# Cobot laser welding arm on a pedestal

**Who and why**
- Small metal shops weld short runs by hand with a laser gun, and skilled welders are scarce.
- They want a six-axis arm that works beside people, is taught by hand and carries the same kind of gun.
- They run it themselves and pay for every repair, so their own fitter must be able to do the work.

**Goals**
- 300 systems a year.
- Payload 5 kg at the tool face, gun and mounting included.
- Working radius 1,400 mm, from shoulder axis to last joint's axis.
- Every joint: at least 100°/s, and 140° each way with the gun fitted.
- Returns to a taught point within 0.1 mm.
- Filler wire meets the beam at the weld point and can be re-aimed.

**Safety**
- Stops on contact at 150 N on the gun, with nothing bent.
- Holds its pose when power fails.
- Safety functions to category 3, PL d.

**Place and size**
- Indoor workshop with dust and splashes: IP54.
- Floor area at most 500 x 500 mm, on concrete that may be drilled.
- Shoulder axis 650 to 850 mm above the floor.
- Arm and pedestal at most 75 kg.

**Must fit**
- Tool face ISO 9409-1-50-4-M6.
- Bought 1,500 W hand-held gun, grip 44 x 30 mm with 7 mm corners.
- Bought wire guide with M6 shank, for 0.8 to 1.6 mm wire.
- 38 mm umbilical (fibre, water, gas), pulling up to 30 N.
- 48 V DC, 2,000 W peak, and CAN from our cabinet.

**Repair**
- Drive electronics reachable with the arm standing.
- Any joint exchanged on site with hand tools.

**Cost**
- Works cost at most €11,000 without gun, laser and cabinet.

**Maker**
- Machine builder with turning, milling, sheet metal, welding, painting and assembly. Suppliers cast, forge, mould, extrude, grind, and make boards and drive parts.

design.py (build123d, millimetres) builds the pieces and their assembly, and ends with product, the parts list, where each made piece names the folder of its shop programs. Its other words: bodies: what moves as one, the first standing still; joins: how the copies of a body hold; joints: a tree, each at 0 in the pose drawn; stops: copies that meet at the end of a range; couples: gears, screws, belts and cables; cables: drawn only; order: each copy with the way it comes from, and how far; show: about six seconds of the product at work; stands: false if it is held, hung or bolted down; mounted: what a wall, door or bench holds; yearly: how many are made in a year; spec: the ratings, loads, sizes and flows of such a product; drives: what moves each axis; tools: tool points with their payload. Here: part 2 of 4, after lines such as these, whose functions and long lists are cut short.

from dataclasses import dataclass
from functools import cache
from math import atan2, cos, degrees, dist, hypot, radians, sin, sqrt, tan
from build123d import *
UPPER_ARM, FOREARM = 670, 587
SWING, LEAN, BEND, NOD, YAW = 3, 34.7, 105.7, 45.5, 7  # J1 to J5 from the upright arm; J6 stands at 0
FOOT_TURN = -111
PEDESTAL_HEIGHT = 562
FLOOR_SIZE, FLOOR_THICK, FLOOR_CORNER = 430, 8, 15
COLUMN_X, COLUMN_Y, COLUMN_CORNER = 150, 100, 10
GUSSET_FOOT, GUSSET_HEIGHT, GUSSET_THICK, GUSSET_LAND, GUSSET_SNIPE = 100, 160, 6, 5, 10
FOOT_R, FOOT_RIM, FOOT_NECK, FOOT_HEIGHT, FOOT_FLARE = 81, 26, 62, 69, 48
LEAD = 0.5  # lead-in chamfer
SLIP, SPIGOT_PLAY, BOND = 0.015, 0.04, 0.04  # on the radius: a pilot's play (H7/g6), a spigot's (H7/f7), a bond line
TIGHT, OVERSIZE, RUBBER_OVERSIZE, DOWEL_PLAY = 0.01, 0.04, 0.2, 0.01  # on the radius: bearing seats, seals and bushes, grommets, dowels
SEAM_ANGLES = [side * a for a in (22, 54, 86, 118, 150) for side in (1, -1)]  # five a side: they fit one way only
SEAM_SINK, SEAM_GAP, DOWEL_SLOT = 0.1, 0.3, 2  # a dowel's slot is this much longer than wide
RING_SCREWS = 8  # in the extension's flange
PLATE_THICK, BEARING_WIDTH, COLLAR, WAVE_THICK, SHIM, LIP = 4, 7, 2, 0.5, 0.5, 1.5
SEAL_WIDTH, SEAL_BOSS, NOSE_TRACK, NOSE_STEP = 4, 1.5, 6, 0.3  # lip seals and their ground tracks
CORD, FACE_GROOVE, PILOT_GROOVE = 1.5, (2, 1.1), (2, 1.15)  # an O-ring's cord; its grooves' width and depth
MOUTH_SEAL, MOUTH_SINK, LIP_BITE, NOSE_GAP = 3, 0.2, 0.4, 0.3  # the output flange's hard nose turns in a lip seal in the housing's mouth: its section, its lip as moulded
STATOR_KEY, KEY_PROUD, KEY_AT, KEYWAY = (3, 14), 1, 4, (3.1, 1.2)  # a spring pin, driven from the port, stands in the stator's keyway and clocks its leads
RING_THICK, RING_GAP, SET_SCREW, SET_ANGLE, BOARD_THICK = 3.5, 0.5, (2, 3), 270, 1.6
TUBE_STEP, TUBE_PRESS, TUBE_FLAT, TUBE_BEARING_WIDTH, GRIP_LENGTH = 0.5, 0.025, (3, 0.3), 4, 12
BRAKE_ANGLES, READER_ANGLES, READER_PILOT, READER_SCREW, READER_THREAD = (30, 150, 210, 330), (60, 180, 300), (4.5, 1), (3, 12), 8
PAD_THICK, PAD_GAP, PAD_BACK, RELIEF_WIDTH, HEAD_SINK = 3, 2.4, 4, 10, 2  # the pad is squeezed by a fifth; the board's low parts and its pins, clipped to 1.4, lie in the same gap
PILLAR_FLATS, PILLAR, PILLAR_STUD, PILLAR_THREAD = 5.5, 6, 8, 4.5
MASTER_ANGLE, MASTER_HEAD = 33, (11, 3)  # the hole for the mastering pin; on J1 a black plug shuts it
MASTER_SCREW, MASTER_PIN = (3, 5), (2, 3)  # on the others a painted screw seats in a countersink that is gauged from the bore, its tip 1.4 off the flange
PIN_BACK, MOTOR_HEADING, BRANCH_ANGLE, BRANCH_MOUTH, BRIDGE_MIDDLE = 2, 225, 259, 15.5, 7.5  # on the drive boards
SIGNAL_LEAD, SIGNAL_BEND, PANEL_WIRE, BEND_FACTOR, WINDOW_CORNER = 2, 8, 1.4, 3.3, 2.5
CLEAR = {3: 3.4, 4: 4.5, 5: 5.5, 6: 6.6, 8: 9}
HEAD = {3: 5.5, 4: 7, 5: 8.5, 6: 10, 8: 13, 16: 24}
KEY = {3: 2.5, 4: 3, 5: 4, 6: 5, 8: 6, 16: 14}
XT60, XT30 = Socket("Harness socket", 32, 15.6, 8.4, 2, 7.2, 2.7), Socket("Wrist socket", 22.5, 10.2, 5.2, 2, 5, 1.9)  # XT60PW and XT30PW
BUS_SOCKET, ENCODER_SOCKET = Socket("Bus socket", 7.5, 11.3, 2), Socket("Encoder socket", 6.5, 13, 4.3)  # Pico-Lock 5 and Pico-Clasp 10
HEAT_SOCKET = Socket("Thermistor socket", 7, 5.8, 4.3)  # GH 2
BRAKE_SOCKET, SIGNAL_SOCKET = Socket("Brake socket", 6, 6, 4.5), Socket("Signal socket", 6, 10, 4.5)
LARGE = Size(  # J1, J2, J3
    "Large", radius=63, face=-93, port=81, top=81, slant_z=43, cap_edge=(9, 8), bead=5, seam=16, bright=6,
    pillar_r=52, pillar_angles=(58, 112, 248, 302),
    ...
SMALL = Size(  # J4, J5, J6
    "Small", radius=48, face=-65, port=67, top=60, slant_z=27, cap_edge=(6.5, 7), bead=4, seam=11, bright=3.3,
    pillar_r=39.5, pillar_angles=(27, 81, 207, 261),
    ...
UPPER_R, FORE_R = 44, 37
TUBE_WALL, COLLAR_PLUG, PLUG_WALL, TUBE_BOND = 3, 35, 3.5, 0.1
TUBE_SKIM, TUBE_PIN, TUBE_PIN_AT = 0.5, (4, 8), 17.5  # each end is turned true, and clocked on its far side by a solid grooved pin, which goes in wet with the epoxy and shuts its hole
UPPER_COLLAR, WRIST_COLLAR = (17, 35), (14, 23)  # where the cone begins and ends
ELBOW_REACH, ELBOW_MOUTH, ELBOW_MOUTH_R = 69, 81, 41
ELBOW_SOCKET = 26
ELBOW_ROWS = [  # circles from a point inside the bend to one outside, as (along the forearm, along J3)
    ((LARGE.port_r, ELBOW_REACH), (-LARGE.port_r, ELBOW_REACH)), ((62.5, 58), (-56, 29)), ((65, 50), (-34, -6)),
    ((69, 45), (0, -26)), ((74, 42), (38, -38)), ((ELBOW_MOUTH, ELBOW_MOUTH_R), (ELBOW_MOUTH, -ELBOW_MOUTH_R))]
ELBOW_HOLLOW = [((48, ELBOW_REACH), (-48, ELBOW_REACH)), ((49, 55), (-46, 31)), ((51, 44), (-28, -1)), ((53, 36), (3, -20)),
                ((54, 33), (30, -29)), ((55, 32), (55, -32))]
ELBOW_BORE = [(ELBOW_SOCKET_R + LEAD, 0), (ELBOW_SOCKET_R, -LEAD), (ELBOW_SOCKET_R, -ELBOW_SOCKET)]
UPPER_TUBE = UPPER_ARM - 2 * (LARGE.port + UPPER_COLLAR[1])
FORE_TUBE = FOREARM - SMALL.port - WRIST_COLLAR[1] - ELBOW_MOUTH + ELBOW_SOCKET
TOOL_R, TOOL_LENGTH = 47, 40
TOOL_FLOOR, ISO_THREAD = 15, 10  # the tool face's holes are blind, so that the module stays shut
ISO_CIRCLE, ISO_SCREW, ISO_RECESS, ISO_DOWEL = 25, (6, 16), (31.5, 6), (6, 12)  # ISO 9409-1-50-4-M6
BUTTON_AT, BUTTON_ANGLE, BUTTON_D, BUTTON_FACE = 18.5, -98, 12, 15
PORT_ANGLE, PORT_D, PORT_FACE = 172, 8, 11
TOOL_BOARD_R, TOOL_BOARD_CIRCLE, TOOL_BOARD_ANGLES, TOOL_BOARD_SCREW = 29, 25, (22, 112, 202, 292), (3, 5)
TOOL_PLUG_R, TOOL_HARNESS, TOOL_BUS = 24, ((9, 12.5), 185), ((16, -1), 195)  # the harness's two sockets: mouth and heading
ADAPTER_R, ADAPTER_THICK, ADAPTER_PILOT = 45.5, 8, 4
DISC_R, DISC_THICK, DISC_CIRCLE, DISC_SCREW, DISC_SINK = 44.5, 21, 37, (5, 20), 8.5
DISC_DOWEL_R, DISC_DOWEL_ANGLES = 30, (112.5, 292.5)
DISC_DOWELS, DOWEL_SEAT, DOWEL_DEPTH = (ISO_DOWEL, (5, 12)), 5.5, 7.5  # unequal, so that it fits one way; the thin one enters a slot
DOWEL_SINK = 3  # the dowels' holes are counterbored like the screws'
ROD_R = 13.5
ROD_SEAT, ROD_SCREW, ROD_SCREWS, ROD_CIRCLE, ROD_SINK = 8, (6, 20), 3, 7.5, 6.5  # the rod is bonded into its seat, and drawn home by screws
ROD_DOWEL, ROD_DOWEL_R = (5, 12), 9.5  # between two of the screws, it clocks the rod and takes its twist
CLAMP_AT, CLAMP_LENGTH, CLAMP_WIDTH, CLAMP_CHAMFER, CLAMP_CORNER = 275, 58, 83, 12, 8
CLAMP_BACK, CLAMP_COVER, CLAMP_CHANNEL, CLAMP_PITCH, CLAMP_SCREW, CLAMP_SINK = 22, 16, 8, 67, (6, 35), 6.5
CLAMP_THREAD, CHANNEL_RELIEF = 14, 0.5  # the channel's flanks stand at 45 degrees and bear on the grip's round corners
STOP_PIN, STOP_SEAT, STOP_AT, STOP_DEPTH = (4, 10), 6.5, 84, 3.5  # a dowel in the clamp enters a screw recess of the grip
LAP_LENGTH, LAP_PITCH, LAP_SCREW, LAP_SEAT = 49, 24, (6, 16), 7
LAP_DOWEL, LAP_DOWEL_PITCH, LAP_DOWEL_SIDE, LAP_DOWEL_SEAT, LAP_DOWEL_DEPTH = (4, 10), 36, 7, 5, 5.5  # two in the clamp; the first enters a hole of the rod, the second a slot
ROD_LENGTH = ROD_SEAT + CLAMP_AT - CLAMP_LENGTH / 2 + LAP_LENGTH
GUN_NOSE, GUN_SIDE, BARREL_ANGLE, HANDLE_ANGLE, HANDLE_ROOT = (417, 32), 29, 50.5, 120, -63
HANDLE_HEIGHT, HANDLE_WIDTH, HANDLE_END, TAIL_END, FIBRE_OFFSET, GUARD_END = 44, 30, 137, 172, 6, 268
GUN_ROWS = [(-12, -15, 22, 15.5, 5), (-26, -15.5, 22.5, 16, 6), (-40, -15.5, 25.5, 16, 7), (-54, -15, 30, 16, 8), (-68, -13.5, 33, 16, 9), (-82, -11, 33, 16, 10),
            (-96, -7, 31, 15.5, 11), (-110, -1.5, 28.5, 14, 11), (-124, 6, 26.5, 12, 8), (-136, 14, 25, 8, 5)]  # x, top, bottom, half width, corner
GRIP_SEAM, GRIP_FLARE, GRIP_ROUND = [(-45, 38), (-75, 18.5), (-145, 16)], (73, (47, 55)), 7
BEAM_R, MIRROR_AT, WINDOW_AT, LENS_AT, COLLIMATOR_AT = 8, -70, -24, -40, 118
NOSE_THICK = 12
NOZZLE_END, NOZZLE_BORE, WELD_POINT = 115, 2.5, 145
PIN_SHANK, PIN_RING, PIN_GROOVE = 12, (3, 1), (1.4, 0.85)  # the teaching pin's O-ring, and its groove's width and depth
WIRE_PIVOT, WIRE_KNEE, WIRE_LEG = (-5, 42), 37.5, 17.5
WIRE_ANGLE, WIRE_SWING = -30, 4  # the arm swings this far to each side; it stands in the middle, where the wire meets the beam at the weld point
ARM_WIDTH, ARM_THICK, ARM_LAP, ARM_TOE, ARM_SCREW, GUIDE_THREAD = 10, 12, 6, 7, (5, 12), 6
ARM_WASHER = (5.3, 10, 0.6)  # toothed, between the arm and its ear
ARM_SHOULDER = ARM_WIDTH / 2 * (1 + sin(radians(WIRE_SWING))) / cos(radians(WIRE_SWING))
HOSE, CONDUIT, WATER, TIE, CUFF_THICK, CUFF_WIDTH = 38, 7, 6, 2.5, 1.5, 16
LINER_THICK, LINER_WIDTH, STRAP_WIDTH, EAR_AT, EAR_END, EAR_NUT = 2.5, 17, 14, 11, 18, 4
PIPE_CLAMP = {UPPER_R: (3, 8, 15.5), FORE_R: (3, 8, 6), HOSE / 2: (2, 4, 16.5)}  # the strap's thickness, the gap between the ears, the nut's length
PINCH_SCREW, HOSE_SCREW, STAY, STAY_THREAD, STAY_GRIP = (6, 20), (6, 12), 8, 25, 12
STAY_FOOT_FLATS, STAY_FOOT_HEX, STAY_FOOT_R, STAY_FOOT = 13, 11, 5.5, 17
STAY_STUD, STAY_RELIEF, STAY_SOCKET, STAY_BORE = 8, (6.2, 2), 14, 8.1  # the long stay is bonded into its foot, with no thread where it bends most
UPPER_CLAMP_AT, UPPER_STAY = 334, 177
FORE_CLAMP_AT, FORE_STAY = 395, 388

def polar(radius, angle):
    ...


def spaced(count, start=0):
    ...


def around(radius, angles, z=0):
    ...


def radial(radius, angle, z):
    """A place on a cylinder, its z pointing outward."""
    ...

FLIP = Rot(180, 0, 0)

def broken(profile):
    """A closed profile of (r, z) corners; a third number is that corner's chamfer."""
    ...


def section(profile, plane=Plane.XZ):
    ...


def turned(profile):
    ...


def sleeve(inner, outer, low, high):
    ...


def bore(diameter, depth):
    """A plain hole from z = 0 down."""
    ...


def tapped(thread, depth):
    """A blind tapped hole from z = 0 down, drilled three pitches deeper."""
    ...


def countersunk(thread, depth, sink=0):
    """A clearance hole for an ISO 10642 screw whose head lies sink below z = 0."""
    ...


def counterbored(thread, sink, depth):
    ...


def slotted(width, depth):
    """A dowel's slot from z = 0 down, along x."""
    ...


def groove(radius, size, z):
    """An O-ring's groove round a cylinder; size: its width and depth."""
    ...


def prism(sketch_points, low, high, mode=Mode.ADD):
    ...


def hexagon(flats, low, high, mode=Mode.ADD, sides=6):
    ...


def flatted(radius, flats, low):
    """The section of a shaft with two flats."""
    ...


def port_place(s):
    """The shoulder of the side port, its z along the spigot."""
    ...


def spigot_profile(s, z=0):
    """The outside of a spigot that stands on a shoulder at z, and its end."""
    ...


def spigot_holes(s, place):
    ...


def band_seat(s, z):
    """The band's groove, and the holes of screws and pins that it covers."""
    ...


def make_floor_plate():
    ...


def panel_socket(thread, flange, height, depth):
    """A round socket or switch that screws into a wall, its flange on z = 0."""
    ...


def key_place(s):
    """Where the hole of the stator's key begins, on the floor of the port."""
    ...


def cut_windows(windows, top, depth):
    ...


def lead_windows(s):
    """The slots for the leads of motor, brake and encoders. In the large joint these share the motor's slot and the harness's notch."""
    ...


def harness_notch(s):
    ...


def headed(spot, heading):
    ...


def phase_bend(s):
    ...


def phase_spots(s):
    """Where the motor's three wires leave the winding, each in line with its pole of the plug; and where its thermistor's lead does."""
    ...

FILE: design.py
def board_sockets(s):
    """Each socket of a drive board, and its mouth; its body lies along +x. The large board has a fused branch for the wrist, which J3 uses."""
    (power, bus), (_, *port_bus) = s.tube_angles, s.port_bus
    beside = lambda angle, heading: headed(polar(s.signal_r, angle), heading) * Pos(SIGNAL_BEND, 0)
    sockets = {"tube": (s.plug, headed(polar(s.harness_bend - s.tube_bore + s.harness / 2 + 1, power), power)),
               "port": (s.plug, headed((s.harness_r, 0), s.port_heading) * Pos(s.harness_bend, 0)),
               "tube bus": (BUS_SOCKET, headed(polar(s.tube_r + 3, bus), bus)), "port bus": (BUS_SOCKET, headed(*port_bus)),
               "motor": (s.motor_plug, headed((0, s.phase_r), MOTOR_HEADING) * Pos(s.motor_plug.pitch + phase_bend(s), 0)),
               "thermistor": (HEAT_SOCKET, headed(phase_spots(s)[3], 90) * Pos(round(BEND_FACTOR * PANEL_WIRE), 0)),
               "brake": (BRAKE_SOCKET, beside(*s.brake_lead)), "encoder": (ENCODER_SOCKET, beside(*s.encoder_lead))}
    return sockets | ({"branch": (XT30, headed(polar(BRANCH_MOUTH, BRANCH_ANGLE), BRANCH_ANGLE))} if s is LARGE else {})


def pin_holes(sockets):
    for size, mouth in sockets.values():
        for pin in size.pins:
            with Locations(mouth * Pos(*pin, BOARD_THICK)):
                bore(size.hole, BOARD_THICK)


def bridge_place(s):
    """The middle half bridge's upper transistor; x points to the motor socket's pins."""
    radius, angle, _ = s.bridge
    return headed(polar(radius, angle), angle - 90) * Pos(BRIDGE_MIDDLE, 0)


def pad_place(s):
    return bridge_place(s) * Pos(-PAD_BACK, 0, s.sink_top)


def drive_board(s):
    with BuildPart() as part:
        with BuildSketch():
            Circle(s.board_r)
            Circle(s.tube_r + 1.5, mode=Mode.SUBTRACT)
        extrude(amount=BOARD_THICK)
        cut_windows([*lead_windows(s), harness_notch(s)], BOARD_THICK, BOARD_THICK)
        with Locations(around(s.pillar_r, s.pillar_angles, BOARD_THICK)):
            bore(3.2, BOARD_THICK)
        pin_holes(board_sockets(s))
    return part.part


def make_large_drive_board():
    return drive_board(LARGE)


def make_small_drive_board():
    return drive_board(SMALL)


# ================================================================ joint: bought parts
def gear_holes(s):
    with Locations([place * FLIP for place in around(s.gear_circle, spaced(s.gear_screws), s.gear_front + 1)]):
        bore(HEAD[s.gear_screw[0]] + 0.5, s.gear_screw[0] + 0.5)
        bore(CLEAR[s.gear_screw[0]], s.gear_back - s.gear_front)


def race_line(s, gap):
    """The parting of the crossed roller bearing's rings, round the rollers."""
    middle, roller = s.gear_front + 0.5 + s.race_width / 2, s.race_width / 5
    return [(s.race_r + gap, middle - roller), (s.race_r - roller + gap, middle), (s.race_r + gap, middle + roller)]


def outer_race(s):
    low, high = s.gear_front + 1, s.gear_front + s.race_width
    with BuildPart() as part:
        revolve(section([(s.race_r + 0.02, low), *race_line(s, 0.02), (s.race_r + 0.02, high), (s.gear_r, high), (s.gear_r, low, LEAD)]), Axis.Z)
        gear_holes(s)
    return part.part


def inner_race(s):
    low, high = s.gear_front, s.gear_front + s.race_width
    with BuildPart() as part:
        revolve(section([(s.race_r - 0.02, low), *race_line(s, -0.02), (s.race_r - 0.02, high), (s.pilot_r, high), (s.pilot_r, low, LEAD)]), Axis.Z)
        if s.cup_z < high:  # the cup stands in a recess
            revolve(section(sleeve(0, s.cup_r + 0.5, s.cup_z, high)), Axis.Z, mode=Mode.SUBTRACT)
        with Locations([place * FLIP for place in around(s.flange_circle, spaced(RING_SCREWS), low)]):
            bore(s.flange_screw[0], s.flange_thread)
    return part.part


def circular_spline(s):
    low, teeth = s.gear_front + s.race_width, s.cam_z - 2
    with BuildPart() as part:
        revolve(section([(s.race_r + 1, low), (s.gear_r, low), (s.gear_r, s.gear_back, LEAD), (s.cup_r + 0.1, s.gear_back),
                         (s.cup_r + 0.1, teeth), (s.race_r + 1, teeth)]), Axis.Z)
        gear_holes(s)
    return part.part


def flexspline(s):
    low, wall, inner, boss = s.cup_z, 0.8, s.track_r + NOSE_STEP + 0.5, s.pilot_r + 3
    return turned([(inner, low), (boss, low), (boss, low + 1), (s.cup_r, low + 1), (s.cup_r, s.gear_back - 1),
                   (s.cup_r - wall, s.gear_back - 1), (s.cup_r - wall, low + 1 + wall), (boss, low + 1 + wall), (boss, low + 4), (inner, low + 4)])


def wave_generator(s):
    """Ordered with its bore and the width between its flats finished to H7."""
    with BuildPart() as part:
        with BuildSketch(Plane.XY.offset(s.cam_z)):
            Ellipse(s.cup_r - 0.85, s.cup_r - 1.5)
        extrude(amount=s.cam_width)
        extrude(flatted(s.drive_r, s.flats, s.cam_z), s.cam_width, mode=Mode.SUBTRACT)
    return part.part


def stator(s):
    inner, coil_in, coil_out = s.rotor_r + 0.5, max(s.rotor_r, s.bearing_r + 4), s.stator_r - 3
    low, high = s.stack_z, s.stack_end
    with BuildPart() as part:
        revolve(section([(inner, low), (coil_in + 1, low), (coil_in + 1, low - s.turns, 1.5), (coil_out, low - s.turns, 1.5), (coil_out, low), (s.stator_r, low),
                         (s.stator_r, high, 0.3), (coil_out, high), (coil_out, high + s.turns, 1), (coil_in + 1, high + s.turns, 1.5), (coil_in + 1, high), (inner, high)]), Axis.Z)
        with Locations((s.stator_r, 0, low)):
            Box(2 * KEYWAY[1], KEYWAY[0], s.stack, align=(Align.CENTER, Align.CENTER, Align.MIN), mode=Mode.SUBTRACT)
    return part.part


def rotor(s):
    return turned(sleeve(s.rotor_seat_r, s.rotor_r, s.stack_z, s.stack_end))


def ball_line(inner, outer, width, gap):
    """The parting of a ball bearing's rings, round the balls."""
    share, middle = (outer - inner) / 6, width / 2
    land = inner + 1.9 * share + gap
    return [(land, middle - 1.4 * share), (land - 0.7 * share, middle - 0.5 * share), (land - 0.7 * share, middle + 0.5 * share), (land, middle + 1.4 * share)]


def bearing_inner(inner, outer, width):
    line = ball_line(inner, outer, width, 0)
    return turned([(inner, 0, 0.3), (line[0][0], 0), *line, (line[0][0], width), (inner, width, 0.3)])


def bearing_outer(inner, outer, width):
    line = ball_line(inner, outer, width, 0.03)
    seal, land = line[0][0], outer - 1.9 * (outer - inner) / 6
    return turned([(seal, 0.3), (land, 0.3), (land, 0), (outer, 0, 0.3), (outer, width, 0.3), (land, width),
                   (land, width - 0.3), (seal, width - 0.3), *line[::-1]])


def shaft_bearing(s):
    return s.journal_r, s.bearing_r, BEARING_WIDTH


def tube_bearing(s):
    return s.tube_r, s.tube_bearing_r, TUBE_BEARING_WIDTH


def ring_sizes(s):
    """Bore and cord of a joint's two O-rings."""
    return {"face": (s.face_ring, CORD), "pilot": (2 * (s.pilot_r - CORD), CORD)}


def circlip(s):  # DIN 471
    groove, thick = s.circlip[0] / 2, s.circlip[1]
    with BuildPart() as part:
        with BuildSketch():
            with Locations((-0.6, 0)):
                Circle(groove + 3)
            with Locations([polar(groove + 2.4, a) for a in (-12, 12)]):
                Circle(2.2)
                Circle(1, mode=Mode.SUBTRACT)
            Circle(groove, mode=Mode.SUBTRACT)
            Rectangle(groove + 6, 1.2, align=(Align.MIN, Align.CENTER), mode=Mode.SUBTRACT)
        extrude(amount=-thick)
    return part.part


def lip_seal(inner, outer, width=SEAL_WIDTH, bite=0.05):
    """Open toward -z, the side that it holds back."""
    return turned([(outer + OVERSIZE, 0), (outer + OVERSIZE, width), (inner + 0.8, width), (inner - bite, 1.2), (inner + 0.6, 0.6),
                   (inner + 1.6, width - 1.2), (outer - 1, width - 1.2), (outer - 1, 0)])


def output_seal(s):
    """Greased, and open toward the outside, so that water and grit press its lip on."""
    return lip_seal(s.nose_r, s.mouth_seal_r, s.mouth_seal, LIP_BITE)


def wave_spring(s):  # its waves are not drawn
    return turned(sleeve(s.lip_r + 0.6, s.bearing_r - 0.2, 0, WAVE_THICK))


def shim(s):
    """Chosen so that the wave spring is 0.1 short of flat: the gear's thrust can shift the shaft no further."""
    return turned(sleeve(s.lip_r, s.bearing_r - 0.1, 0, SHIM))


def brake(s):
    inner, slot = s.journal_r + 1, s.brake_circle - 2.5
    with BuildPart() as part:
        revolve(section([(inner, 0), (s.brake_r, 0, LEAD), (s.brake_r, s.brake_length, LEAD), (inner, s.brake_length), (inner, 5.1), (slot, 5.1),
                         (slot, 1.9), (inner, 1.9)]), Axis.Z)
        with Locations(around(s.brake_circle, BRAKE_ANGLES, s.brake_length)):
            bore(CLEAR[3], s.brake_length)
        with Locations(around(s.brake_circle, READER_ANGLES, s.brake_length)):
            bore(READER_PILOT[0] + 2 * SLIP, READER_PILOT[1] + 0.2)
            bore(READER_SCREW[0], READER_THREAD)
    return part.part


def brake_disc(s):
    with BuildPart() as part:
        revolve(section(sleeve(0, s.brake_circle - 3, 2, 5)), Axis.Z)
        extrude(flatted(s.drive_r, s.flats, 2), 3, mode=Mode.SUBTRACT)
    return part.part


def encoder_ring(s, inner):
    """A magnet ring on its hub; it stands on a shoulder, and a set screw holds it."""
    with BuildPart() as ring:
        revolve(section(sleeve(inner, s.ring_r, 0, RING_THICK)), Axis.Z)
        with Locations(radial(s.ring_r, SET_ANGLE, RING_THICK / 2)):
            bore(SET_SCREW[0], s.ring_r - inner + 1)
    return ring.part


def motor_ring(s):
    return encoder_ring(s, s.ring_seat_r)


def output_ring(s):
    return encoder_ring(s, s.tube_r + SLIP)


def encoder_reader(s):
    """Two opposite heads read each ring, so that its run-out cancels; each ring's pair has a supply and a bus of its own. The steel legs' pilots centre it on the brake."""
    legs = RING_THICK + 2 * RING_GAP
    with BuildPart() as part:
        with BuildSketch():
            Circle(s.ring_r + 1.5)
            for angle in READER_ANGLES:
                with Locations(polar(s.brake_circle - 3, angle)):
                    SlotOverall(13, 7, rotation=angle)
            with Locations(Rot(0, 0, s.encoder_lead[0]) * Pos(s.signal_r - 3, 0)):
                RectangleRounded(11, 6, 1)
            Circle(s.tube_r + 1.5, mode=Mode.SUBTRACT)
        extrude(amount=BOARD_THICK)
        with Locations(around(s.brake_circle, READER_ANGLES)):
            Cylinder(3, legs, align=(Align.CENTER, Align.CENTER, Align.MAX))
            Cylinder(READER_PILOT[0] / 2, legs + READER_PILOT[1], align=(Align.CENTER, Align.CENTER, Align.MAX))
        with Locations(around(s.brake_circle, READER_ANGLES, BOARD_THICK)):
            bore(CLEAR[READER_SCREW[0]], BOARD_THICK + legs + READER_PILOT[1])
    return part.part


def grommet(s):
    inner, outer = s.tube_bore - 0.5, s.tube_bore + RUBBER_OVERSIZE
    return turned([(inner, -4), (outer, -4, 0.3), (outer, 0), (s.tube_r + 0.5, 0), (s.tube_r + 0.5, 1, 0.3), (inner, 1, LEAD)])


def harness_grip(s, harness):
    """A slit bush with a bell mouth. It holds the harness to the flange, so that the twist stays in the tube and no pull reaches a plug."""
    outer = s.tube_bore + RUBBER_OVERSIZE
    return turned([(harness / 2, -GRIP_LENGTH), (outer, -GRIP_LENGTH, LEAD), (outer, 0), (s.tube_r + 0.5, 0), (s.tube_r + 0.5, 1, 0.3),
                   (s.tube_bore - 0.5, 1), (harness / 2, 4 - GRIP_LENGTH)])


def gap_pad(s):
    with BuildPart() as pad:
        Box(*s.pad, PAD_THICK, align=(Align.CENTER, Align.CENTER, Align.MIN))
    return pad.part


def master_plug():
    (thread, length), (head, height) = MASTER_SCREW, MASTER_HEAD
    with BuildPart() as plug:
        revolve(section([(0, -length), (thread / 2, -length, 0.3), (thread / 2, 0), (head / 2, 0), (head / 2, height, 1), (0, height)]), Axis.Z)
        hexagon(KEY[thread], 1, height, Mode.SUBTRACT)
    return plug.part


def socket(size):
    with BuildPart() as part:
        Box(size.length, size.width, size.height, align=(Align.MIN, Align.CENTER, Align.MIN))
        chamfer(part.edges().filter_by(Axis.X).group_by(Axis.Z)[-1].sort_by(Axis.Y)[0], size.height / 4)
    return part.part


# ================================================================ arm tubes and elbow
def collar_profile(s, tube_r, cone):
    plug, end = tube_r - TUBE_WALL + TUBE_SKIM - TUBE_BOND, cone[1] + COLLAR_PLUG
    inner = tube_r - TUBE_WALL - PLUG_WALL
    return [(s.spigot_r, 0, LEAD), (s.flange_r, 0, LEAD), (s.flange_r, cone[0]), (tube_r, cone[1]), (plug, cone[1]), (plug, end, 2 * LEAD),
            (inner, end, LEAD), (inner, cone[1] - 4), (s.spigot_r - PLUG_WALL, s.cup_depth), (s.spigot_r, s.cup_depth)]


UPPER_COLLAR_PIN = radial(UPPER_R, 180, UPPER_COLLAR[1] + TUBE_PIN_AT)
WRIST_COLLAR_PIN = radial(FORE_R, 0, WRIST_COLLAR[1] + TUBE_PIN_AT)
ELBOW_PIN = Pos(ELBOW_MOUTH - ELBOW_SOCKET + TUBE_PIN_AT, 0, ELBOW_MOUTH_R + 1)


def collar(s, tube_r, cone, pin):
    with BuildPart() as part:
        revolve(section(collar_profile(s, tube_r, cone)), Axis.Z)
        band_seat(s, 0)
        with Locations(pin):
            bore(*TUBE_PIN)
    return part.part


def make_upper_collar():
    return collar(LARGE, UPPER_R, UPPER_COLLAR, UPPER_COLLAR_PIN)


def make_wrist_collar():
    return collar(SMALL, FORE_R, WRIST_COLLAR, WRIST_COLLAR_PIN)


TRIM_PROFILE = sleeve(SMALL.flange_r + BOND, SMALL.flange_r + 1.2, 0, SMALL.bright)


def make_trim_ring():
    return turned(TRIM_PROFILE)


def bored_end(radius, z, inward):
    """The inside of a tube's end, bored for a collar's plug."""
    inner, floor = radius - TUBE_WALL, z + inward * (COLLAR_PLUG + 1)
    return [(inner + TUBE_SKIM, z, LEAD), (inner + TUBE_SKIM, floor), (inner, floor + inward * TUBE_SKIM)]


UPPER_TUBE_PROFILE = [(UPPER_R, 0), (UPPER_R, UPPER_TUBE), *bored_end(UPPER_R, UPPER_TUBE, -1), *bored_end(UPPER_R, 0, 1)[::-1]]
FORE_TUBE_PROFILE = [(FORE_R - TUBE_WALL, 0), (FORE_R - TUBE_SKIM, 0, LEAD), (FORE_R - TUBE_SKIM, ELBOW_SOCKET), (FORE_R, ELBOW_SOCKET + TUBE_SKIM),
                     (FORE_R, FORE_TUBE), *bored_end(FORE_R, FORE_TUBE, -1)]


def tube_pins(radius, length):
    return [radial(radius, 180, z) for z in (TUBE_PIN_AT, length - TUBE_PIN_AT)]


def arm_tube(profile, radius, length):
    with BuildPart() as tube:
        revolve(section(profile), Axis.Z)
        with Locations(tube_pins(radius, length)):
            bore(*TUBE_PIN)
    return tube.part


def make_upper_tube():
    return arm_tube(UPPER_TUBE_PROFILE, UPPER_R, UPPER_TUBE)


def make_forearm_tube():
    return arm_tube(FORE_TUBE_PROFILE, FORE_R, FORE_TUBE)


@cache
def bend_through(rows):
    """A bend through circles that each reach from a point inside it to one outside."""
    with BuildPart() as bend:
        for (x0, z0), (x1, z1) in rows:
            with BuildSketch(Plane(origin=((x0 + x1) / 2, 0, (z0 + z1) / 2), x_dir=(x0 - x1, 0, z0 - z1), z_dir=(z0 - z1, 0, x1 - x0))):
                Circle(dist((x0, z0), (x1, z1)) / 2)
        loft()
    return bend.part


def make_elbow():
    with BuildPart() as elbow:
        add(bend_through(tuple(ELBOW_ROWS)))
        revolve(section([*spigot_profile(LARGE, ELBOW_REACH), (LARGE.port_bore, ELBOW_REACH)]), Axis.Z)
        add(bend_through(tuple(ELBOW_HOLLOW)), mode=Mode.SUBTRACT)
        with Locations(Pos(ELBOW_MOUTH, 0, 0) * Rot(0, 90, 0)):
            add(turned([(0, 0), *ELBOW_BORE, (0, -ELBOW_SOCKET)]), mode=Mode.SUBTRACT)
        with Locations(ELBOW_PIN * Pos(0, 0, TUBE_PIN[1] / 2)):
            bore(TUBE_PIN[0], 1.5 * TUBE_PIN[1])
        spigot_holes(LARGE, Pos(0, 0, ELBOW_REACH))
    return elbow.part


# ================================================================ tool module: z = 0 at its shoulder, the tool face below
TOOL_PROFILE = [(0, TOOL_FLOOR - TOOL_LENGTH), (SMALL.port_bore, TOOL_FLOOR - TOOL_LENGTH), *spigot_profile(SMALL)[::-1], (TOOL_R, 0, LEAD),
                (TOOL_R, -TOOL_LENGTH, 3 * LEAD), (ISO_RECESS[0] / 2, -TOOL_LENGTH, LEAD), (ISO_RECESS[0] / 2, ISO_RECESS[1] - TOOL_LENGTH),
                (0, ISO_RECESS[1] - TOOL_LENGTH)]
ISO_ANGLES = spaced(4, 45)
SPOT_DEPTH = 1
BUTTON_PLACE = radial(TOOL_R - SPOT_DEPTH, BUTTON_ANGLE, -BUTTON_AT)
PORT_PLACE = radial(TOOL_R - SPOT_DEPTH, PORT_ANGLE, -BUTTON_AT)
TOOL_SOCKETS = {"harness": (XT30, headed(*TOOL_HARNESS)), "bus": (BUS_SOCKET, headed(*TOOL_BUS)),
                **{kind: (SIGNAL_SOCKET, headed(polar(TOOL_PLUG_R, a), a + 180)) for kind, a in (("button", BUTTON_ANGLE), ("port", PORT_ANGLE))}}

def make_tool_body():
    with BuildPart() as body:
        revolve(section(TOOL_PROFILE), Axis.Z)
        with Locations([place * FLIP for place in around(ISO_CIRCLE, ISO_ANGLES, -TOOL_LENGTH)]):
            tapped(ISO_SCREW[0], ISO_THREAD)
        with Locations(Pos(ISO_CIRCLE, 0, -TOOL_LENGTH) * FLIP):
            bore(ISO_DOWEL[0] + 2 * DOWEL_PLAY, DOWEL_DEPTH)
        with Locations(around(TOOL_BOARD_CIRCLE, TOOL_BOARD_ANGLES, TOOL_FLOOR - TOOL_LENGTH)):
            tapped(3, PILLAR_STUD + 1.5)
        for place, thread, spot in ((BUTTON_PLACE, BUTTON_D, BUTTON_FACE), (PORT_PLACE, PORT_D, PORT_FACE)):
            with Locations(place):
                bore(thread, TOOL_R - SMALL.port_bore + 1)
            with Locations(place * FLIP):
                bore(spot + 1, 2 * SPOT_DEPTH)
        spigot_holes(SMALL, Location())
    return body.part


def make_teach_button():
    return turned(panel_socket(BUTTON_D, BUTTON_FACE, 2, 14))


def make_button_lens():
    return turned([(0, 1), (BUTTON_D / 2 - 1, 1), (BUTTON_D / 2 - 1, 2.4, 0.4), (0, 2.4)])


def make_tool_socket():
    return turned(panel_socket(PORT_D, PORT_FACE, 2, 14))


def make_tool_board():
    with BuildPart() as board:
        with BuildSketch():
            Circle(TOOL_BOARD_R)
            with Locations(around(TOOL_BOARD_CIRCLE, TOOL_BOARD_ANGLES)):
                Circle(1.6, mode=Mode.SUBTRACT)
        extrude(amount=BOARD_THICK)
        pin_holes(TOOL_SOCKETS)
    return board.part


# ================================================================ extension and gun clamp
ADAPTER_PROFILE = [(0, 0), (ADAPTER_R, 0, LEAD), (ADAPTER_R, ADAPTER_THICK, LEAD), (ISO_RECESS[0] / 2 - SLIP, ADAPTER_THICK),
                   (ISO_RECESS[0] / 2 - SLIP, ADAPTER_THICK + ADAPTER_PILOT, LEAD), (0, ADAPTER_THICK + ADAPTER_PILOT)]
DISC_PROFILE = [(0, ROD_SEAT), (ROD_R + SLIP, ROD_SEAT), (ROD_R + SLIP, 0, LEAD), (DISC_R, 0, LEAD), (DISC_R, DISC_THICK, LEAD), (0, DISC_THICK)]
ROD_PROFILE = [(0, 0), (ROD_R, 0, LEAD), (ROD_R, ROD_LENGTH, LEAD), (0, ROD_LENGTH)]
ROD_SPOTS, ROD_DOWEL_SPOT = [polar(ROD_CIRCLE, a) for a in spaced(ROD_SCREWS)], (-ROD_DOWEL_R, 0)
ROD_THREAD = ROD_SCREW[1] - (DISC_THICK - ROD_SEAT - ROD_SINK) + 2
LAP_MIDDLE = -4  # from the clamp's middle, along the rod
LAP_SPOTS = [LAP_MIDDLE + side * LAP_PITCH / 2 for side in (1, -1)]
LAP_DOWEL_SPOTS = [(LAP_MIDDLE + side * LAP_DOWEL_PITCH / 2, LAP_DOWEL_SIDE) for side in (-1, 1)]
CLAMP_SPOTS = [(0, side * CLAMP_PITCH / 2) for side in (1, -1)]
CHANNEL_ANGLE = BARREL_ANGLE + HANDLE_ANGLE - 180
CHANNEL_SHIFT = GUN_NOSE[1] + polar(HANDLE_ROOT, BARREL_ANGLE)[1] + (CLAMP_AT - GUN_NOSE[0] - polar(HANDLE_ROOT, BARREL_ANGLE)[0]) * tan(radians(CHANNEL_ANGLE))
CLAMP_OUTLINE = broken([(x * CLAMP_LENGTH / 2, y * CLAMP_WIDTH / 2, CLAMP_CHAMFER) for x, y in ((1, -1), (1, 1), (-1, 1), (-1, -1))])
CHANNEL_DEPTH = CLAMP_CHANNEL + CHANNEL_RELIEF
CHANNEL_FLOOR = HANDLE_HEIGHT / 2 - GRIP_ROUND * (2 - sqrt(2)) - CHANNEL_RELIEF  # half its width
STOP_SPOT = Pos(GUN_NOSE[0] - CLAMP_AT, GUN_NOSE[1], CLAMP_BACK - CHANNEL_DEPTH) * Pos(*polar(HANDLE_ROOT, BARREL_ANGLE)) * Pos(*polar(STOP_AT, BARREL_ANGLE + HANDLE_ANGLE))
DISC_DOWEL_SPOTS = [Rot(0, 0, a) * Pos(DISC_DOWEL_R, 0) for a in DISC_DOWEL_ANGLES]


def make_adapter():
    with BuildPart() as adapter:
        revolve(section(ADAPTER_PROFILE), Axis.Z)
        with Locations([place * FLIP for place in around(ISO_CIRCLE, ISO_ANGLES)]):
            countersunk(ISO_SCREW[0], ADAPTER_THICK, SEAM_SINK)
        with Locations(around(DISC_CIRCLE, spaced(RING_SCREWS), ADAPTER_THICK)):
            bore(DISC_SCREW[0], ADAPTER_THICK)
        for place, (diameter, _) in ((Pos(ISO_CIRCLE, 0, ADAPTER_THICK), ISO_DOWEL), *zip([spot * FLIP for spot in DISC_DOWEL_SPOTS], DISC_DOWELS)):
            with Locations(place):
                bore(diameter + 2 * DOWEL_PLAY, DOWEL_SEAT)
    return adapter.part


def make_extension_flange():
    with BuildPart() as disc:
        revolve(section(DISC_PROFILE), Axis.Z)
        with Locations([place * FLIP for place in around(DISC_CIRCLE, spaced(RING_SCREWS))]):
            counterbored(DISC_SCREW[0], DISC_SINK, DISC_THICK)
        for spot, (diameter, _) in zip(DISC_DOWEL_SPOTS, DISC_DOWELS):
            with Locations(spot * Pos(0, 0, DISC_THICK)):
                bore(diameter + 2 * DOWEL_PLAY, DISC_THICK)
        with Locations([spot * FLIP for spot in DISC_DOWEL_SPOTS]):
            bore(HEAD[DISC_SCREW[0]] + 1, DOWEL_SINK)
        with Locations(DISC_DOWEL_SPOTS[1] * Pos(0, 0, DISC_THICK)):
            add(slotted(DISC_DOWELS[1][0] + 2 * DOWEL_PLAY, DOWEL_DEPTH), mode=Mode.SUBTRACT)
        with Locations([(*spot, DISC_THICK) for spot in ROD_SPOTS]):
            counterbored(ROD_SCREW[0], ROD_SINK, DISC_THICK)
        with Locations(Pos(*ROD_DOWEL_SPOT, ROD_SEAT) * FLIP):
            bore(ROD_DOWEL[0] + 2 * DOWEL_PLAY, DOWEL_SEAT)
    return disc.part


def rod_holes():
    """Along the rod, the screws of its lap joint."""
    return [ROD_SEAT + CLAMP_AT + spot for spot in LAP_SPOTS]


def lap_dowel_places():
    """On the flat of the rod's lap, with x along the rod."""
    return [Plane(origin=(side, 0, ROD_SEAT + CLAMP_AT + along), x_dir=(0, 0, 1), z_dir=(0, 1, 0)).location for along, side in LAP_DOWEL_SPOTS]


def make_extension_rod():
    hole, slot = lap_dowel_places()
    with BuildPart() as rod:
        revolve(section(ROD_PROFILE), Axis.Z)
        with Locations([Pos(*spot) * FLIP for spot in ROD_SPOTS]):
            tapped(ROD_SCREW[0], ROD_THREAD)
        with Locations(Pos(*ROD_DOWEL_SPOT) * FLIP):
            bore(ROD_DOWEL[0] + 2 * DOWEL_PLAY, DOWEL_DEPTH)
        with Locations((0, 0, ROD_LENGTH)):
            Box(2 * ROD_R + 2, ROD_R + 1, LAP_LENGTH, align=(Align.CENTER, Align.MIN, Align.MAX), mode=Mode.SUBTRACT)
        with Locations([radial(ROD_R, -90, z) for z in rod_holes()]):
            counterbored(LAP_SCREW[0], ROD_R - LAP_SEAT, ROD_R)
        with Locations(hole):
            bore(LAP_DOWEL[0] + 2 * DOWEL_PLAY, LAP_DOWEL_DEPTH)
        with Locations(slot):
            add(slotted(LAP_DOWEL[0] + 2 * DOWEL_PLAY, LAP_DOWEL_DEPTH), mode=Mode.SUBTRACT)
    return rod.part


def clamp_sketch():
    with BuildSketch() as outline:
        Polygon(*CLAMP_OUTLINE, align=None)
        fillet(outline.vertices(), CLAMP_CORNER)
    return outline.sketch


def clamp_half(thick, face, inward):
    """The V-channel opens at z = face."""
    floor, mouth = face + inward * CHANNEL_DEPTH, CHANNEL_FLOOR + CHANNEL_DEPTH
    across = Plane(origin=(0, CHANNEL_SHIFT, 0), x_dir=(*polar(1, CHANNEL_ANGLE + 90), 0), z_dir=(*polar(1, CHANNEL_ANGLE), 0))
    extrude(clamp_sketch(), thick)
    extrude(section([(-CHANNEL_FLOOR, floor), (CHANNEL_FLOOR, floor), (mouth, face), (-mouth, face)], across), CLAMP_LENGTH, both=True, mode=Mode.SUBTRACT)


def make_clamp_back():
    with BuildPart() as back:
        clamp_half(CLAMP_BACK, CLAMP_BACK, -1)
        with Locations(STOP_SPOT):
            bore(STOP_PIN[0] + 2 * DOWEL_PLAY, STOP_SEAT)
        with Locations([(*spot, CLAMP_BACK) for spot in CLAMP_SPOTS]):
            tapped(CLAMP_SCREW[0], CLAMP_THREAD)
        with Locations([(x, 0, CLAMP_BACK) for x in LAP_SPOTS]):
            bore(LAP_SCREW[0], CLAMP_BACK)
        with Locations([Pos(*spot) * FLIP for spot in LAP_DOWEL_SPOTS]):
            bore(LAP_DOWEL[0] + 2 * DOWEL_PLAY, LAP_DOWEL_SEAT)
    return back.part


def make_clamp_cover():
    with BuildPart() as cover:
        clamp_half(CLAMP_COVER, 0, 1)
        with Locations([(*spot, CLAMP_COVER) for spot in CLAMP_SPOTS]):
            counterbored(CLAMP_SCREW[0], CLAMP_SINK, CLAMP_COVER)
    return cover.part


# ================================================================ welding gun and wire guide
HANDLE = Pos(HANDLE_ROOT, 0, 0) * Rot(0, 0, HANDLE_ANGLE)
ALONG_X = Rot(0, 90, 0)
FIBRE = HANDLE * Pos(0, FIBRE_OFFSET, 0) * ALONG_X
WOBBLE = Pos(MIRROR_AT, 0, 0) * Rot(0, 0, 172) * ALONG_X
GUIDE = Pos(WIRE_KNEE, WIRE_PIVOT[1]) * Pos(*polar(WIRE_LEG, WIRE_ANGLE + 90)) * Rot(0, 0, WIRE_ANGLE) * ALONG_X
INSERT_OUTLINE = [(-14, 3), (-14, 11), (-79, 11), (-83, 9), (-82, 5), (-74, 3)]
DRAWER_OUTLINE = [(-19, -20), (-19, -8.5), (-50, -8.5), (-50, -20)]
LID_OUTLINE = [(-78, -25), (-78, -9), (-106, 0), (-106, -25)]


@cache
def gun_shell():
    with BuildPart() as shell:
        for x, top, bottom, half, corner in GUN_ROWS:
            with BuildSketch(Plane.YZ.offset(x)):
                with Locations(((top + bottom) / 2, 0)):
                    RectangleRounded(bottom - top, 2 * half, corner)
        loft()
    return shell.part


def beam_path():
    """The mirror's chamber, and the bores to it along barrel and handle."""
    with Locations((MIRROR_AT, 1.5, 0)):
        Box(24, 21, 19, mode=Mode.SUBTRACT)
    with Locations(ALONG_X):
        add(turned(sleeve(0, BEAM_R, MIRROR_AT, 0)), mode=Mode.SUBTRACT)
    with Locations(FIBRE):
        add(turned(sleeve(0, BEAM_R, 6, TAIL_END)), mode=Mode.SUBTRACT)


def make_gun_body():
    with BuildPart() as body:
        add(gun_shell())
        prism([*GRIP_SEAM, (-145, 45), (-45, 45)], -20, 20, Mode.SUBTRACT)
        beam_path()
        with Locations(WOBBLE):
            add(turned(sleeve(0, 5, 6, 32)), mode=Mode.SUBTRACT)
        for side in (1, -1):
            prism(INSERT_OUTLINE, *sorted((side * 14.5, side * 20)), Mode.SUBTRACT)
        prism(DRAWER_OUTLINE, 3, 20, Mode.SUBTRACT)
        prism(LID_OUTLINE, -8, 8, Mode.SUBTRACT)
    return body.part


def make_gun_insert():
    with BuildPart() as insert:
        prism(INSERT_OUTLINE, 0, 1.2)
    return insert.part


def make_gun_drawer():
    with BuildPart() as drawer:
        add(gun_shell())
        prism([(x + (0.3 if x < -30 else -0.3), y - 0.3) for x, y in DRAWER_OUTLINE], 3, 20, Mode.INTERSECT)
        with Locations((-42, -11.5, 12)):
            Cylinder(2.3, 4.5, align=(Align.CENTER, Align.CENTER, Align.MIN))
    return drawer.part


def make_gun_lid():
    with BuildPart() as lid:
        prism([(-78.3, -9.1), (-105.7, -0.1), (-105.7, -4.5, 1), (-92, -10), (-78.3, -13.5, 1)], -7.7, 7.7)
    return lid.part


def make_gun_grip():
    half, (flare, peak) = HANDLE_HEIGHT / 2, GRIP_FLARE
    with BuildPart() as blank:
        with BuildSketch():
            with BuildLine():
                Polyline((flare, half), (HANDLE_END, half), (HANDLE_END, -half), (0, -half), (0, peak[1]), peak)
                TangentArc((flare, half), peak, tangent=(-1, 0))
            make_face()
        extrude(amount=HANDLE_WIDTH / 2, both=True)
        fillet([e for e in blank.edges() if abs(e.center().Z) > 1 and peak[0] < e.center().X < HANDLE_END - 1], GRIP_ROUND)
    with BuildPart() as grip:
        with Locations(HANDLE):
            add(blank.part)
        prism([*GRIP_SEAM, (-250, 16), (-250, 200), (-45, 200)], -20, 20, Mode.INTERSECT)
        with Locations(HANDLE * Pos(STOP_AT, 0, -HANDLE_WIDTH / 2) * FLIP):
            bore(STOP_PIN[0] + 2 * BOND, STOP_DEPTH)
        beam_path()
    return grip.part


def make_gun_trigger():
    with BuildPart() as trigger:
        with BuildSketch(Plane(HANDLE)):
            Polygon((26, -22), (26, -26), (59, -28), (60, -22), align=None)
        extrude(amount=7, both=True)
    return trigger.part


def make_gun_tail():
    with BuildPart() as tail:
        for along, top, bottom, half in ((HANDLE_END, 21, -21, 14.5), (TAIL_END - 8, 20, -23, 14), (TAIL_END, 20, -21, 13)):
            with BuildSketch(Plane(HANDLE * Pos(along, (top + bottom) / 2) * ALONG_X)):
                RectangleRounded(2 * half, top - bottom, 9)
        loft(ruled=True)
        beam_path()
    return tail.part


def make_fibre_plug():  # QBH
    with BuildPart() as plug:
        revolve(section([(0, TAIL_END), (14, TAIL_END), (14, 188, 1), (11.5, 188), (11.5, 204, 1), (10, 204), (10, 212, 1), (0, 212)]), Axis.Z)
        with Locations(Pos(-13, -2, 202)):
            Cylinder(4, 16)
        with Locations(radial(14, 145, 178), radial(11.5, 160, 193.5)):  # the sockets of two set screws
            bore(3.5, 2)
    return plug.part


def make_fibre_ring():
    return turned([(14, 184.5), (15.5, 184.5, LEAD), (15.5, 187, LEAD), (14, 187)])


def make_fibre_guard():
    coils = [(r, z + step) for z in range(212, GUARD_END, 4) for r, step in ((7, 0), (9, 1.2), (9, 2.8))]
    return turned([(0, 212), *coils, (7, GUARD_END), (0, GUARD_END)])


def make_nose_plate():
    with BuildPart() as plate:
        with BuildSketch(Plane.YZ.offset(-NOSE_THICK)):
            with Locations((3.5, 0)):
                RectangleRounded(38, 31, 4)
        extrude(amount=NOSE_THICK)
        with BuildSketch(Plane.XY.offset(-ARM_THICK / 2)):
            with Locations((WIRE_PIVOT[0], WIRE_PIVOT[1] - 11)):
                SlotCenterToCenter(22, ARM_WIDTH, rotation=90)
            with Locations(WIRE_PIVOT):  # under the arm a square corner ends its swing
                Rectangle(ARM_WIDTH / 2, ARM_WIDTH / 2 + 1, align=Align.MIN)
        extrude(amount=ARM_THICK - ARM_LAP)
        with Locations(Pos(-NOSE_THICK + 2.5, -15.5, 0) * Rot(90, 0, 0)):
            add(turned([(0, 0), (1.5, 0), (1.5, 2), (2.5, 2), (2.5, 9, LEAD), (0, 9)]))
        with Locations(WIRE_PIVOT):
            bore(ARM_SCREW[0], ARM_THICK)
        with Locations((-3.5, 18, 15.5)):  # the socket of a set screw
            bore(2, 2)
        with Locations(ALONG_X):
            bore(8, NOSE_THICK)
    return plate.part


def make_nozzle_nut():
    with BuildPart() as nut:
        hexagon(20.5, 0, 22, sides=10)
        revolve(section([(5.3, 0), (9.5, 0), (11, 2), (11, 16), (8, 22), (5.3, 22)]), Axis.Z, mode=Mode.INTERSECT)
    return nut.part


def make_nozzle_tube():
    return turned([(4, 0), (5.3, 0), (5.3, 58), (9, 58, 1), (9, 92, 1), (4, 92)])


def make_nozzle():
    return turned([(4, 92), (5.6, 92), (5.6, 98), (5.2, 98), (4.6, NOZZLE_END), (NOZZLE_BORE, NOZZLE_END, 0.3), (NOZZLE_BORE, NOZZLE_END - PIN_SHANK - 1)])


def make_teaching_pin():
    """Pushed into the nozzle up to its collar to teach a seam, and pulled out to weld. An O-ring holds it."""
    shank, end = NOZZLE_BORE - 2 * SLIP, NOZZLE_END + 4
    with BuildPart() as pin:
        revolve(section([(0, NOZZLE_END - PIN_SHANK), (shank, NOZZLE_END - PIN_SHANK, LEAD), (shank, NOZZLE_END), (4.4, NOZZLE_END), (4.4, NOZZLE_END + 1.5), (3, end),
                         (1.1, end), (1.1, WELD_POINT, LEAD), (0, WELD_POINT)]), Axis.Z)
        groove(NOZZLE_BORE, PIN_GROOVE, NOZZLE_END - PIN_SHANK / 2)
    return pin.part


def optic(thick, crown=0):
    return turned([(0, -crown), (BEAM_R, 0), (BEAM_R, thick), (0, thick + crown)])


def make_wobble_motor():
    with BuildPart() as motor:
        revolve(section([(0, 4), (1, 4), (1, 12), (5, 12), (5, 32), (0, 32)]), Axis.Z)
        with Locations(Rot(-22, 0, 0)):
            Box(9, 1.5, 11)
    return motor.part


def wire_arm_line():
    knee = (WIRE_KNEE, WIRE_PIVOT[1])
    return WIRE_PIVOT, knee, tuple(k + d for k, d in zip(knee, polar(WIRE_LEG + ARM_TOE, WIRE_ANGLE + 90)))


def wire_arm_sketch():
    pivot, knee, toe = wire_arm_line()
    half, turn = ARM_WIDTH / 2, WIRE_ANGLE + 90
    shift, (dx, dy) = half * tan(radians(turn / 2)), polar(half, WIRE_ANGLE)
    with BuildSketch() as sketch:
        with BuildLine():
            FilletPolyline((pivot[0], pivot[1] - half), (knee[0] + shift, knee[1] - half), (toe[0] + dx, toe[1] + dy), radius=8)
            Line((toe[0] + dx, toe[1] + dy), (toe[0] - dx, toe[1] - dy))
            FilletPolyline((toe[0] - dx, toe[1] - dy), (knee[0] - shift, knee[1] + half), (pivot[0], pivot[1] + half), radius=5)
            ThreePointArc((pivot[0], pivot[1] + half), (pivot[0] - half, pivot[1]), (pivot[0], pivot[1] - half))
        make_face()
    return sketch.sketch


def make_wire_arm():
    with BuildPart() as arm:
        extrude(wire_arm_sketch(), ARM_THICK / 2, both=True)
        with Locations((WIRE_PIVOT[0] + ARM_SHOULDER, WIRE_PIVOT[1], ARM_THICK / 2 - ARM_LAP + ARM_WASHER[2])):
            Box(2 * ARM_WIDTH, 2 * ARM_WIDTH, ARM_THICK, align=(Align.MAX, Align.CENTER, Align.MAX), mode=Mode.SUBTRACT)
        with Locations((*WIRE_PIVOT, ARM_THICK / 2)):
            bore(CLEAR[ARM_SCREW[0]], ARM_THICK)
        with Locations(GUIDE * Pos(0, 0, ARM_WIDTH / 2)):
            bore(CLEAR[GUIDE_THREAD], ARM_WIDTH)
    return arm.part


def make_guide_stem():
    seat = -ARM_WIDTH / 2
    with BuildPart() as stem:
        revolve(section([(1, -54), (5, -54, 1), (5, seat), (GUIDE_THREAD / 2, seat), (GUIDE_THREAD / 2, 40), (2, 40),
                         (2, 66), (2.3, 66), (2.3, 67.5), (2, 67.5), (2, 74), (1.3, 80), (1, 80)]), Axis.Z)
        hexagon(14, -17, seat)
        hexagon(13, -45, -42)
        with Locations((0, 0, seat)):
            bore(2, 12)
    return stem.part


def guide_nut(flats, length):
    with BuildPart() as nut:
        hexagon(flats, 0, length)
        with Locations((0, 0, length)):
            bore(GUIDE_THREAD, length)
    return nut.part


# ================================================================ pipe clamps and stays
def clamp_liner(radius):
    """A rubber channel whose lips hook over the strap's edges. Thin tongues bridge the gap between the ears, so that nothing is nipped there."""
    thick, gap, _ = PIPE_CLAMP[radius]
    under, over, edge, half = radius + LINER_THICK, radius + LINER_THICK + thick, STRAP_WIDTH / 2, LINER_WIDTH / 2
    lip = [(radius, half), (over + 0.8, half, 0.7), (over + 0.8, edge - 0.8), (over, edge - 0.8), (over, edge), (under, edge)]
    with BuildPart() as liner:
        revolve(section(lip + [(r, -z, *more) for r, z, *more in lip[::-1]]), Axis.Z)
        split(bisect_by=Plane.ZX.offset(gap / 2 + thick), keep=Keep.TOP)
        revolve(section(sleeve(radius, radius + LINER_THICK / 2, -edge, edge)), Axis.Z, revolution_arc=180)
    return liner.part


def clamp_strap(radius, with_nut):
    """Half of a two-screw pipe clamp, on the side of +y. The ears stand apart, so that the screws squeeze."""
    inner, (thick, gap, _) = radius + LINER_THICK, PIPE_CLAMP[radius]
    with BuildPart() as strap:
        with BuildSketch():
            Circle(inner + thick)
            Rectangle(2 * (radius + EAR_END), gap + 2 * thick)
            Circle(inner, mode=Mode.SUBTRACT)
        extrude(amount=STRAP_WIDTH / 2, both=True)
        split(bisect_by=Plane.ZX.offset(gap / 2), keep=Keep.TOP)
        with Locations([Pos(side * (radius + EAR_AT), gap / 2 + thick + EAR_NUT, 0) * Rot(-90, 0, 0) for side in (1, -1)]):
            if with_nut:
                Cylinder(4.5, EAR_NUT, align=(Align.CENTER, Align.CENTER, Align.MAX))
            bore(PINCH_SCREW[0] if with_nut else CLEAR[PINCH_SCREW[0]], thick + EAR_NUT)
        if with_nut:
            with Locations(Pos(0, inner + thick / 2, 0) * Rot(-90, 0, 0)):
                add(stay_boss(boss_end(radius) - inner - thick / 2))
            with Locations(Pos(0, boss_end(radius), 0) * Rot(-90, 0, 0)):
                bore(STAY, boss_thread(radius))
    return strap.part


def stay_boss(length):
    with BuildPart() as boss:
        hexagon(12, 0, length)
    return boss.part


def boss_end(radius):
    thick, _, nut = PIPE_CLAMP[radius]
    return radius + LINER_THICK + thick + nut


def boss_thread(radius):
    return min(STAY_GRIP + 2, boss_end(radius) - radius - LINER_THICK - 0.4)


SHORT_STAY_START, LONG_STAY_START = boss_end(UPPER_R) - STAY_GRIP, boss_end(FORE_R) + STAY_FOOT - STAY_SOCKET
SHORT_STAY, LONG_STAY = (reach - boss_end(HOSE / 2) + STAY_GRIP - start for reach, start in ((UPPER_STAY, SHORT_STAY_START), (FORE_STAY, LONG_STAY_START)))
STAY_FOOT_PROFILE = [(0, -STAY_STUD), (STAY / 2, -STAY_STUD, 0.8), (STAY / 2, 0), (STAY_FOOT_FLATS, 0), (STAY_FOOT_FLATS, STAY_FOOT_HEX), (STAY_FOOT_R, STAY_FOOT_HEX),
                     (STAY_FOOT_R, STAY_FOOT, LEAD), (STAY_BORE / 2, STAY_FOOT, LEAD), (STAY_BORE / 2, STAY_FOOT - STAY_SOCKET), (0, STAY_FOOT - STAY_SOCKET)]


def make_stay_foot():
    """Its stud is tightened until the hexagon's face carries the stay's bending."""
    with BuildPart() as foot:
        hexagon(STAY_FOOT_FLATS, -STAY_STUD, STAY_FOOT)
        revolve(section(STAY_FOOT_PROFILE), Axis.Z, mode=Mode.INTERSECT)
        revolve(section(sleeve(STAY_RELIEF[0] / 2, STAY, -STAY_RELIEF[1], 0)), Axis.Z, mode=Mode.SUBTRACT)
    return foot.part


def stay_profile(length):
    return [(0, 0), (STAY / 2, 0, 2 * LEAD), (STAY / 2, length, 2 * LEAD), (0, length)]


def make_long_stay():
    return turned(stay_profile(LONG_STAY))


def make_short_stay():
    return turned(stay_profile(SHORT_STAY))


# ================================================================ where everything stands
def seam_of(s):
    """From a joint's centre to the shoulder of the spigot in its flange."""
    return Pos(0, 0, s.seam_z)


BASE = Pos(0, 0, PEDESTAL_HEIGHT) * Rot(0, 0, FOOT_TURN)
O1 = BASE * Pos(0, 0, FOOT_HEIGHT - LARGE.seam_z)  # O: a joint's output side, H: its housing
H1 = O1 * Rot(0, 0, 90 + SWING - FOOT_TURN)
O2 = H1 * port_place(LARGE) * seam_of(LARGE).inverse()
H2 = O2 * Rot(0, 0, 180 + LEAN)
H3 = H2 * Pos(UPPER_ARM, 0, 0) * Rot(0, 0, 180)
O3 = H3 * Rot(0, 0, 180 - BEND)
ELBOW = O3 * Pos(0, 0, LARGE.seam_z - ELBOW_REACH)
H4 = ELBOW * Pos(FOREARM, 0, 0) * Rot(0, 180, 0)
O4 = H4 * Rot(0, 0, 180 - NOD)
H5 = O4 * seam_of(SMALL) * port_place(SMALL).inverse()
O5 = H5 * Rot(0, 0, 90 + YAW)
H6 = O5 * seam_of(SMALL) * port_place(SMALL).inverse()
O6 = H6
UPPER, FORE = H2 * ALONG_X, ELBOW * ALONG_X  # z along each tube
MODULE = O6 * seam_of(SMALL)
ADAPTER = MODULE * Pos(0, 0, -TOOL_LENGTH - ADAPTER_THICK)
DISC = ADAPTER * Pos(0, 0, -DISC_THICK)
ROD = DISC * Pos(0, 0, ROD_SEAT) * FLIP
TOOL = DISC * Plane(origin=(0, 0, 0), x_dir=(0, 0, -1), z_dir=(0, -1, 0)).location  # x along the extension, z toward the gun
CLAMP = TOOL * Pos(CLAMP_AT, 0, 0)
COVER = CLAMP * Pos(0, 0, GUN_SIDE + HANDLE_WIDTH / 2 - CLAMP_CHANNEL)
GUN = TOOL * Pos(*GUN_NOSE, GUN_SIDE) * Rot(0, 0, BARREL_ANGLE)
TOOL_BOARD = MODULE * Pos(0, 0, TOOL_FLOOR - TOOL_LENGTH + PILLAR)

HOUSINGS = {LARGE: [H1, H2, H3], SMALL: [H4, H5, H6]}
OUTPUTS = {LARGE: [O1, O2, O3], SMALL: [O4, O5, O6]}
COLLARS = {LARGE: [H2 * port_place(LARGE), H3 * port_place(LARGE)], SMALL: [H4 * port_place(SMALL)]}
SEAMS = {s: [o * seam_of(s) for o in OUTPUTS[s]] + COLLARS[s] for s in (LARGE, SMALL)}
GUSSETS = [Rot(0, 0, a) * Pos(reach / 2, GUSSET_THICK / 2, FLOOR_THICK) * Rot(90, 0, 0) for a, reach in zip(spaced(4), (COLUMN_X, COLUMN_Y) * 2)]
UPPER_CLAMP, FORE_CLAMP = UPPER * Pos(0, 0, UPPER_CLAMP_AT), FORE * Pos(0, 0, FORE_CLAMP_AT)
HALF_TURN = Rot(0, 0, 180)
HOSE_CLAMPS = [UPPER_CLAMP * Pos(0, UPPER_STAY, 0) * HALF_TURN, FORE_CLAMP * Pos(0, FORE_STAY, 0) * HALF_TURN]
PIPE_CLAMPS = [(UPPER_CLAMP, UPPER_R), (FORE_CLAMP, FORE_R), *((place, HOSE / 2) for place in HOSE_CLAMPS)]
PINCHES = [place * Pos(side * (r + EAR_AT), -PIPE_CLAMP[r][1] / 2 - PIPE_CLAMP[r][0], 0) * Rot(90, 0, 0) for place, r in PIPE_CLAMPS for side in (1, -1)]
ALONG_Y = Rot(-90, 0, 0)
TUBE_PINS = [*(place * UPPER_COLLAR_PIN for place in COLLARS[LARGE]), ELBOW * ELBOW_PIN, COLLARS[SMALL][0] * WRIST_COLLAR_PIN]


def housed(s, *places):
    """Places in each of the three housings of one size."""
    return [h * place for h in HOUSINGS[s] for place in places or [Location()]]


def driven(s, *places):
    return [o * place for o in OUTPUTS[s] for place in places or [Location()]]


def at_z(z):
    return Pos(0, 0, z)


def bearing_places(s):
    return housed(s, at_z(s.plate_z), at_z(s.rear_bearing_z))


def gear_screw_places(s):
    return housed(s, *[p * FLIP for p in around(s.gear_circle, spaced(s.gear_screws), s.gear_front + 1.5 + s.gear_screw[0])])


def flange_screw_places(s):
    return driven(s, *[p * FLIP for p in around(s.flange_circle, spaced(RING_SCREWS), s.cup_floor)])


def seam_screw_places(s):
    return [seam * radial(s.band_r - SEAM_SINK, a, s.screw_z) for seam in SEAMS[s] for a in SEAM_ANGLES]


def seam_pin_places(s):
    return [seam * radial(s.band_r - SEAM_SINK, a, s.screw_z) for seam in SEAMS[s] for a in s.pin_angles]


def set_screw_places(s):
    seats = (s.ring_seat_r - SLIP, s.ring_z), (s.tube_r - TUBE_FLAT[1], s.output_ring_z)
    return housed(s, *[radial(r + SET_SCREW[1], SET_ANGLE, z + RING_THICK / 2) for r, z in seats])


def stator_key_places(s):
    return housed(s, key_place(s) * at_z(s.stator_r - KEY_PROUD + STATOR_KEY[1] - s.radius))


def pillar_places(s, z):
    return housed(s, *around(s.pillar_r, s.pillar_angles, z))


BOARDS = [*((top, board_sockets(s)) for s in (LARGE, SMALL) for top in housed(s, at_z(s.board_top))), (TOOL_BOARD * at_z(BOARD_THICK), TOOL_SOCKETS)]
SOCKETS = [(number, size, top * mouth) for number, (top, sockets) in enumerate(BOARDS) for size, mouth in sockets.values()]


def socket_spots(size):
    return [place for _, other, place in SOCKETS if other is size]


# ---------------------------------------------------------------- the umbilical's way, from the gun to the floor
HOSE_FRONT = [(-383, 111, 1477), (-294, 31, 1488), (-204, -4, 1544), (-111, -16, 1621), (-11, -8, 1715), (66, 4, 1779)]
HOSE_LOOP = [(250, 31, 1730), (357, 29, 1678), (459, 22, 1628), (652, 26, 1406), (676, 66, 1203), (549, 151, 1039), (401, 190, 968)]
HOSE_TAIL = [(244, 186, 823), (204, 173, 700), (203, 177, 458), (245, 215, 150)]
CONDUIT_FRONT = [(-622, 97, 1362), (-574, 97, 1390), (-455, 82, 1431), (-378, 57, 1449), (-308, 14, 1468), (-218, -19, 1523), (-130, -29, 1592), (-9, -28, 1702)]
CONDUIT_TOP = [(121, -37, 1773), (251, -1, 1786), (461, -2, 1617)]

CONDUIT_LOOP = [(661, 8, 1389), (679, 49, 1185), (537, 132, 1024), (324, 165, 928)]
CONDUIT_TAIL = [(232, 163, 821), (200, 149, 700), (204, 153, 458), (245, 191, 150)]
HOSE_END, CONDUIT_END, TO_THE_CABINET = (380, 330, HOSE / 2), (395, 310, CONDUIT / 2), (0.77, 0.64, 0)
WATER_WAY = [(-479, 104, 1443), (-402, 93, 1461)]

if __name__ == "__main__":
    assembly = Compound(children=[
        Location() * make_floor_plate(),  # Floor plate-1
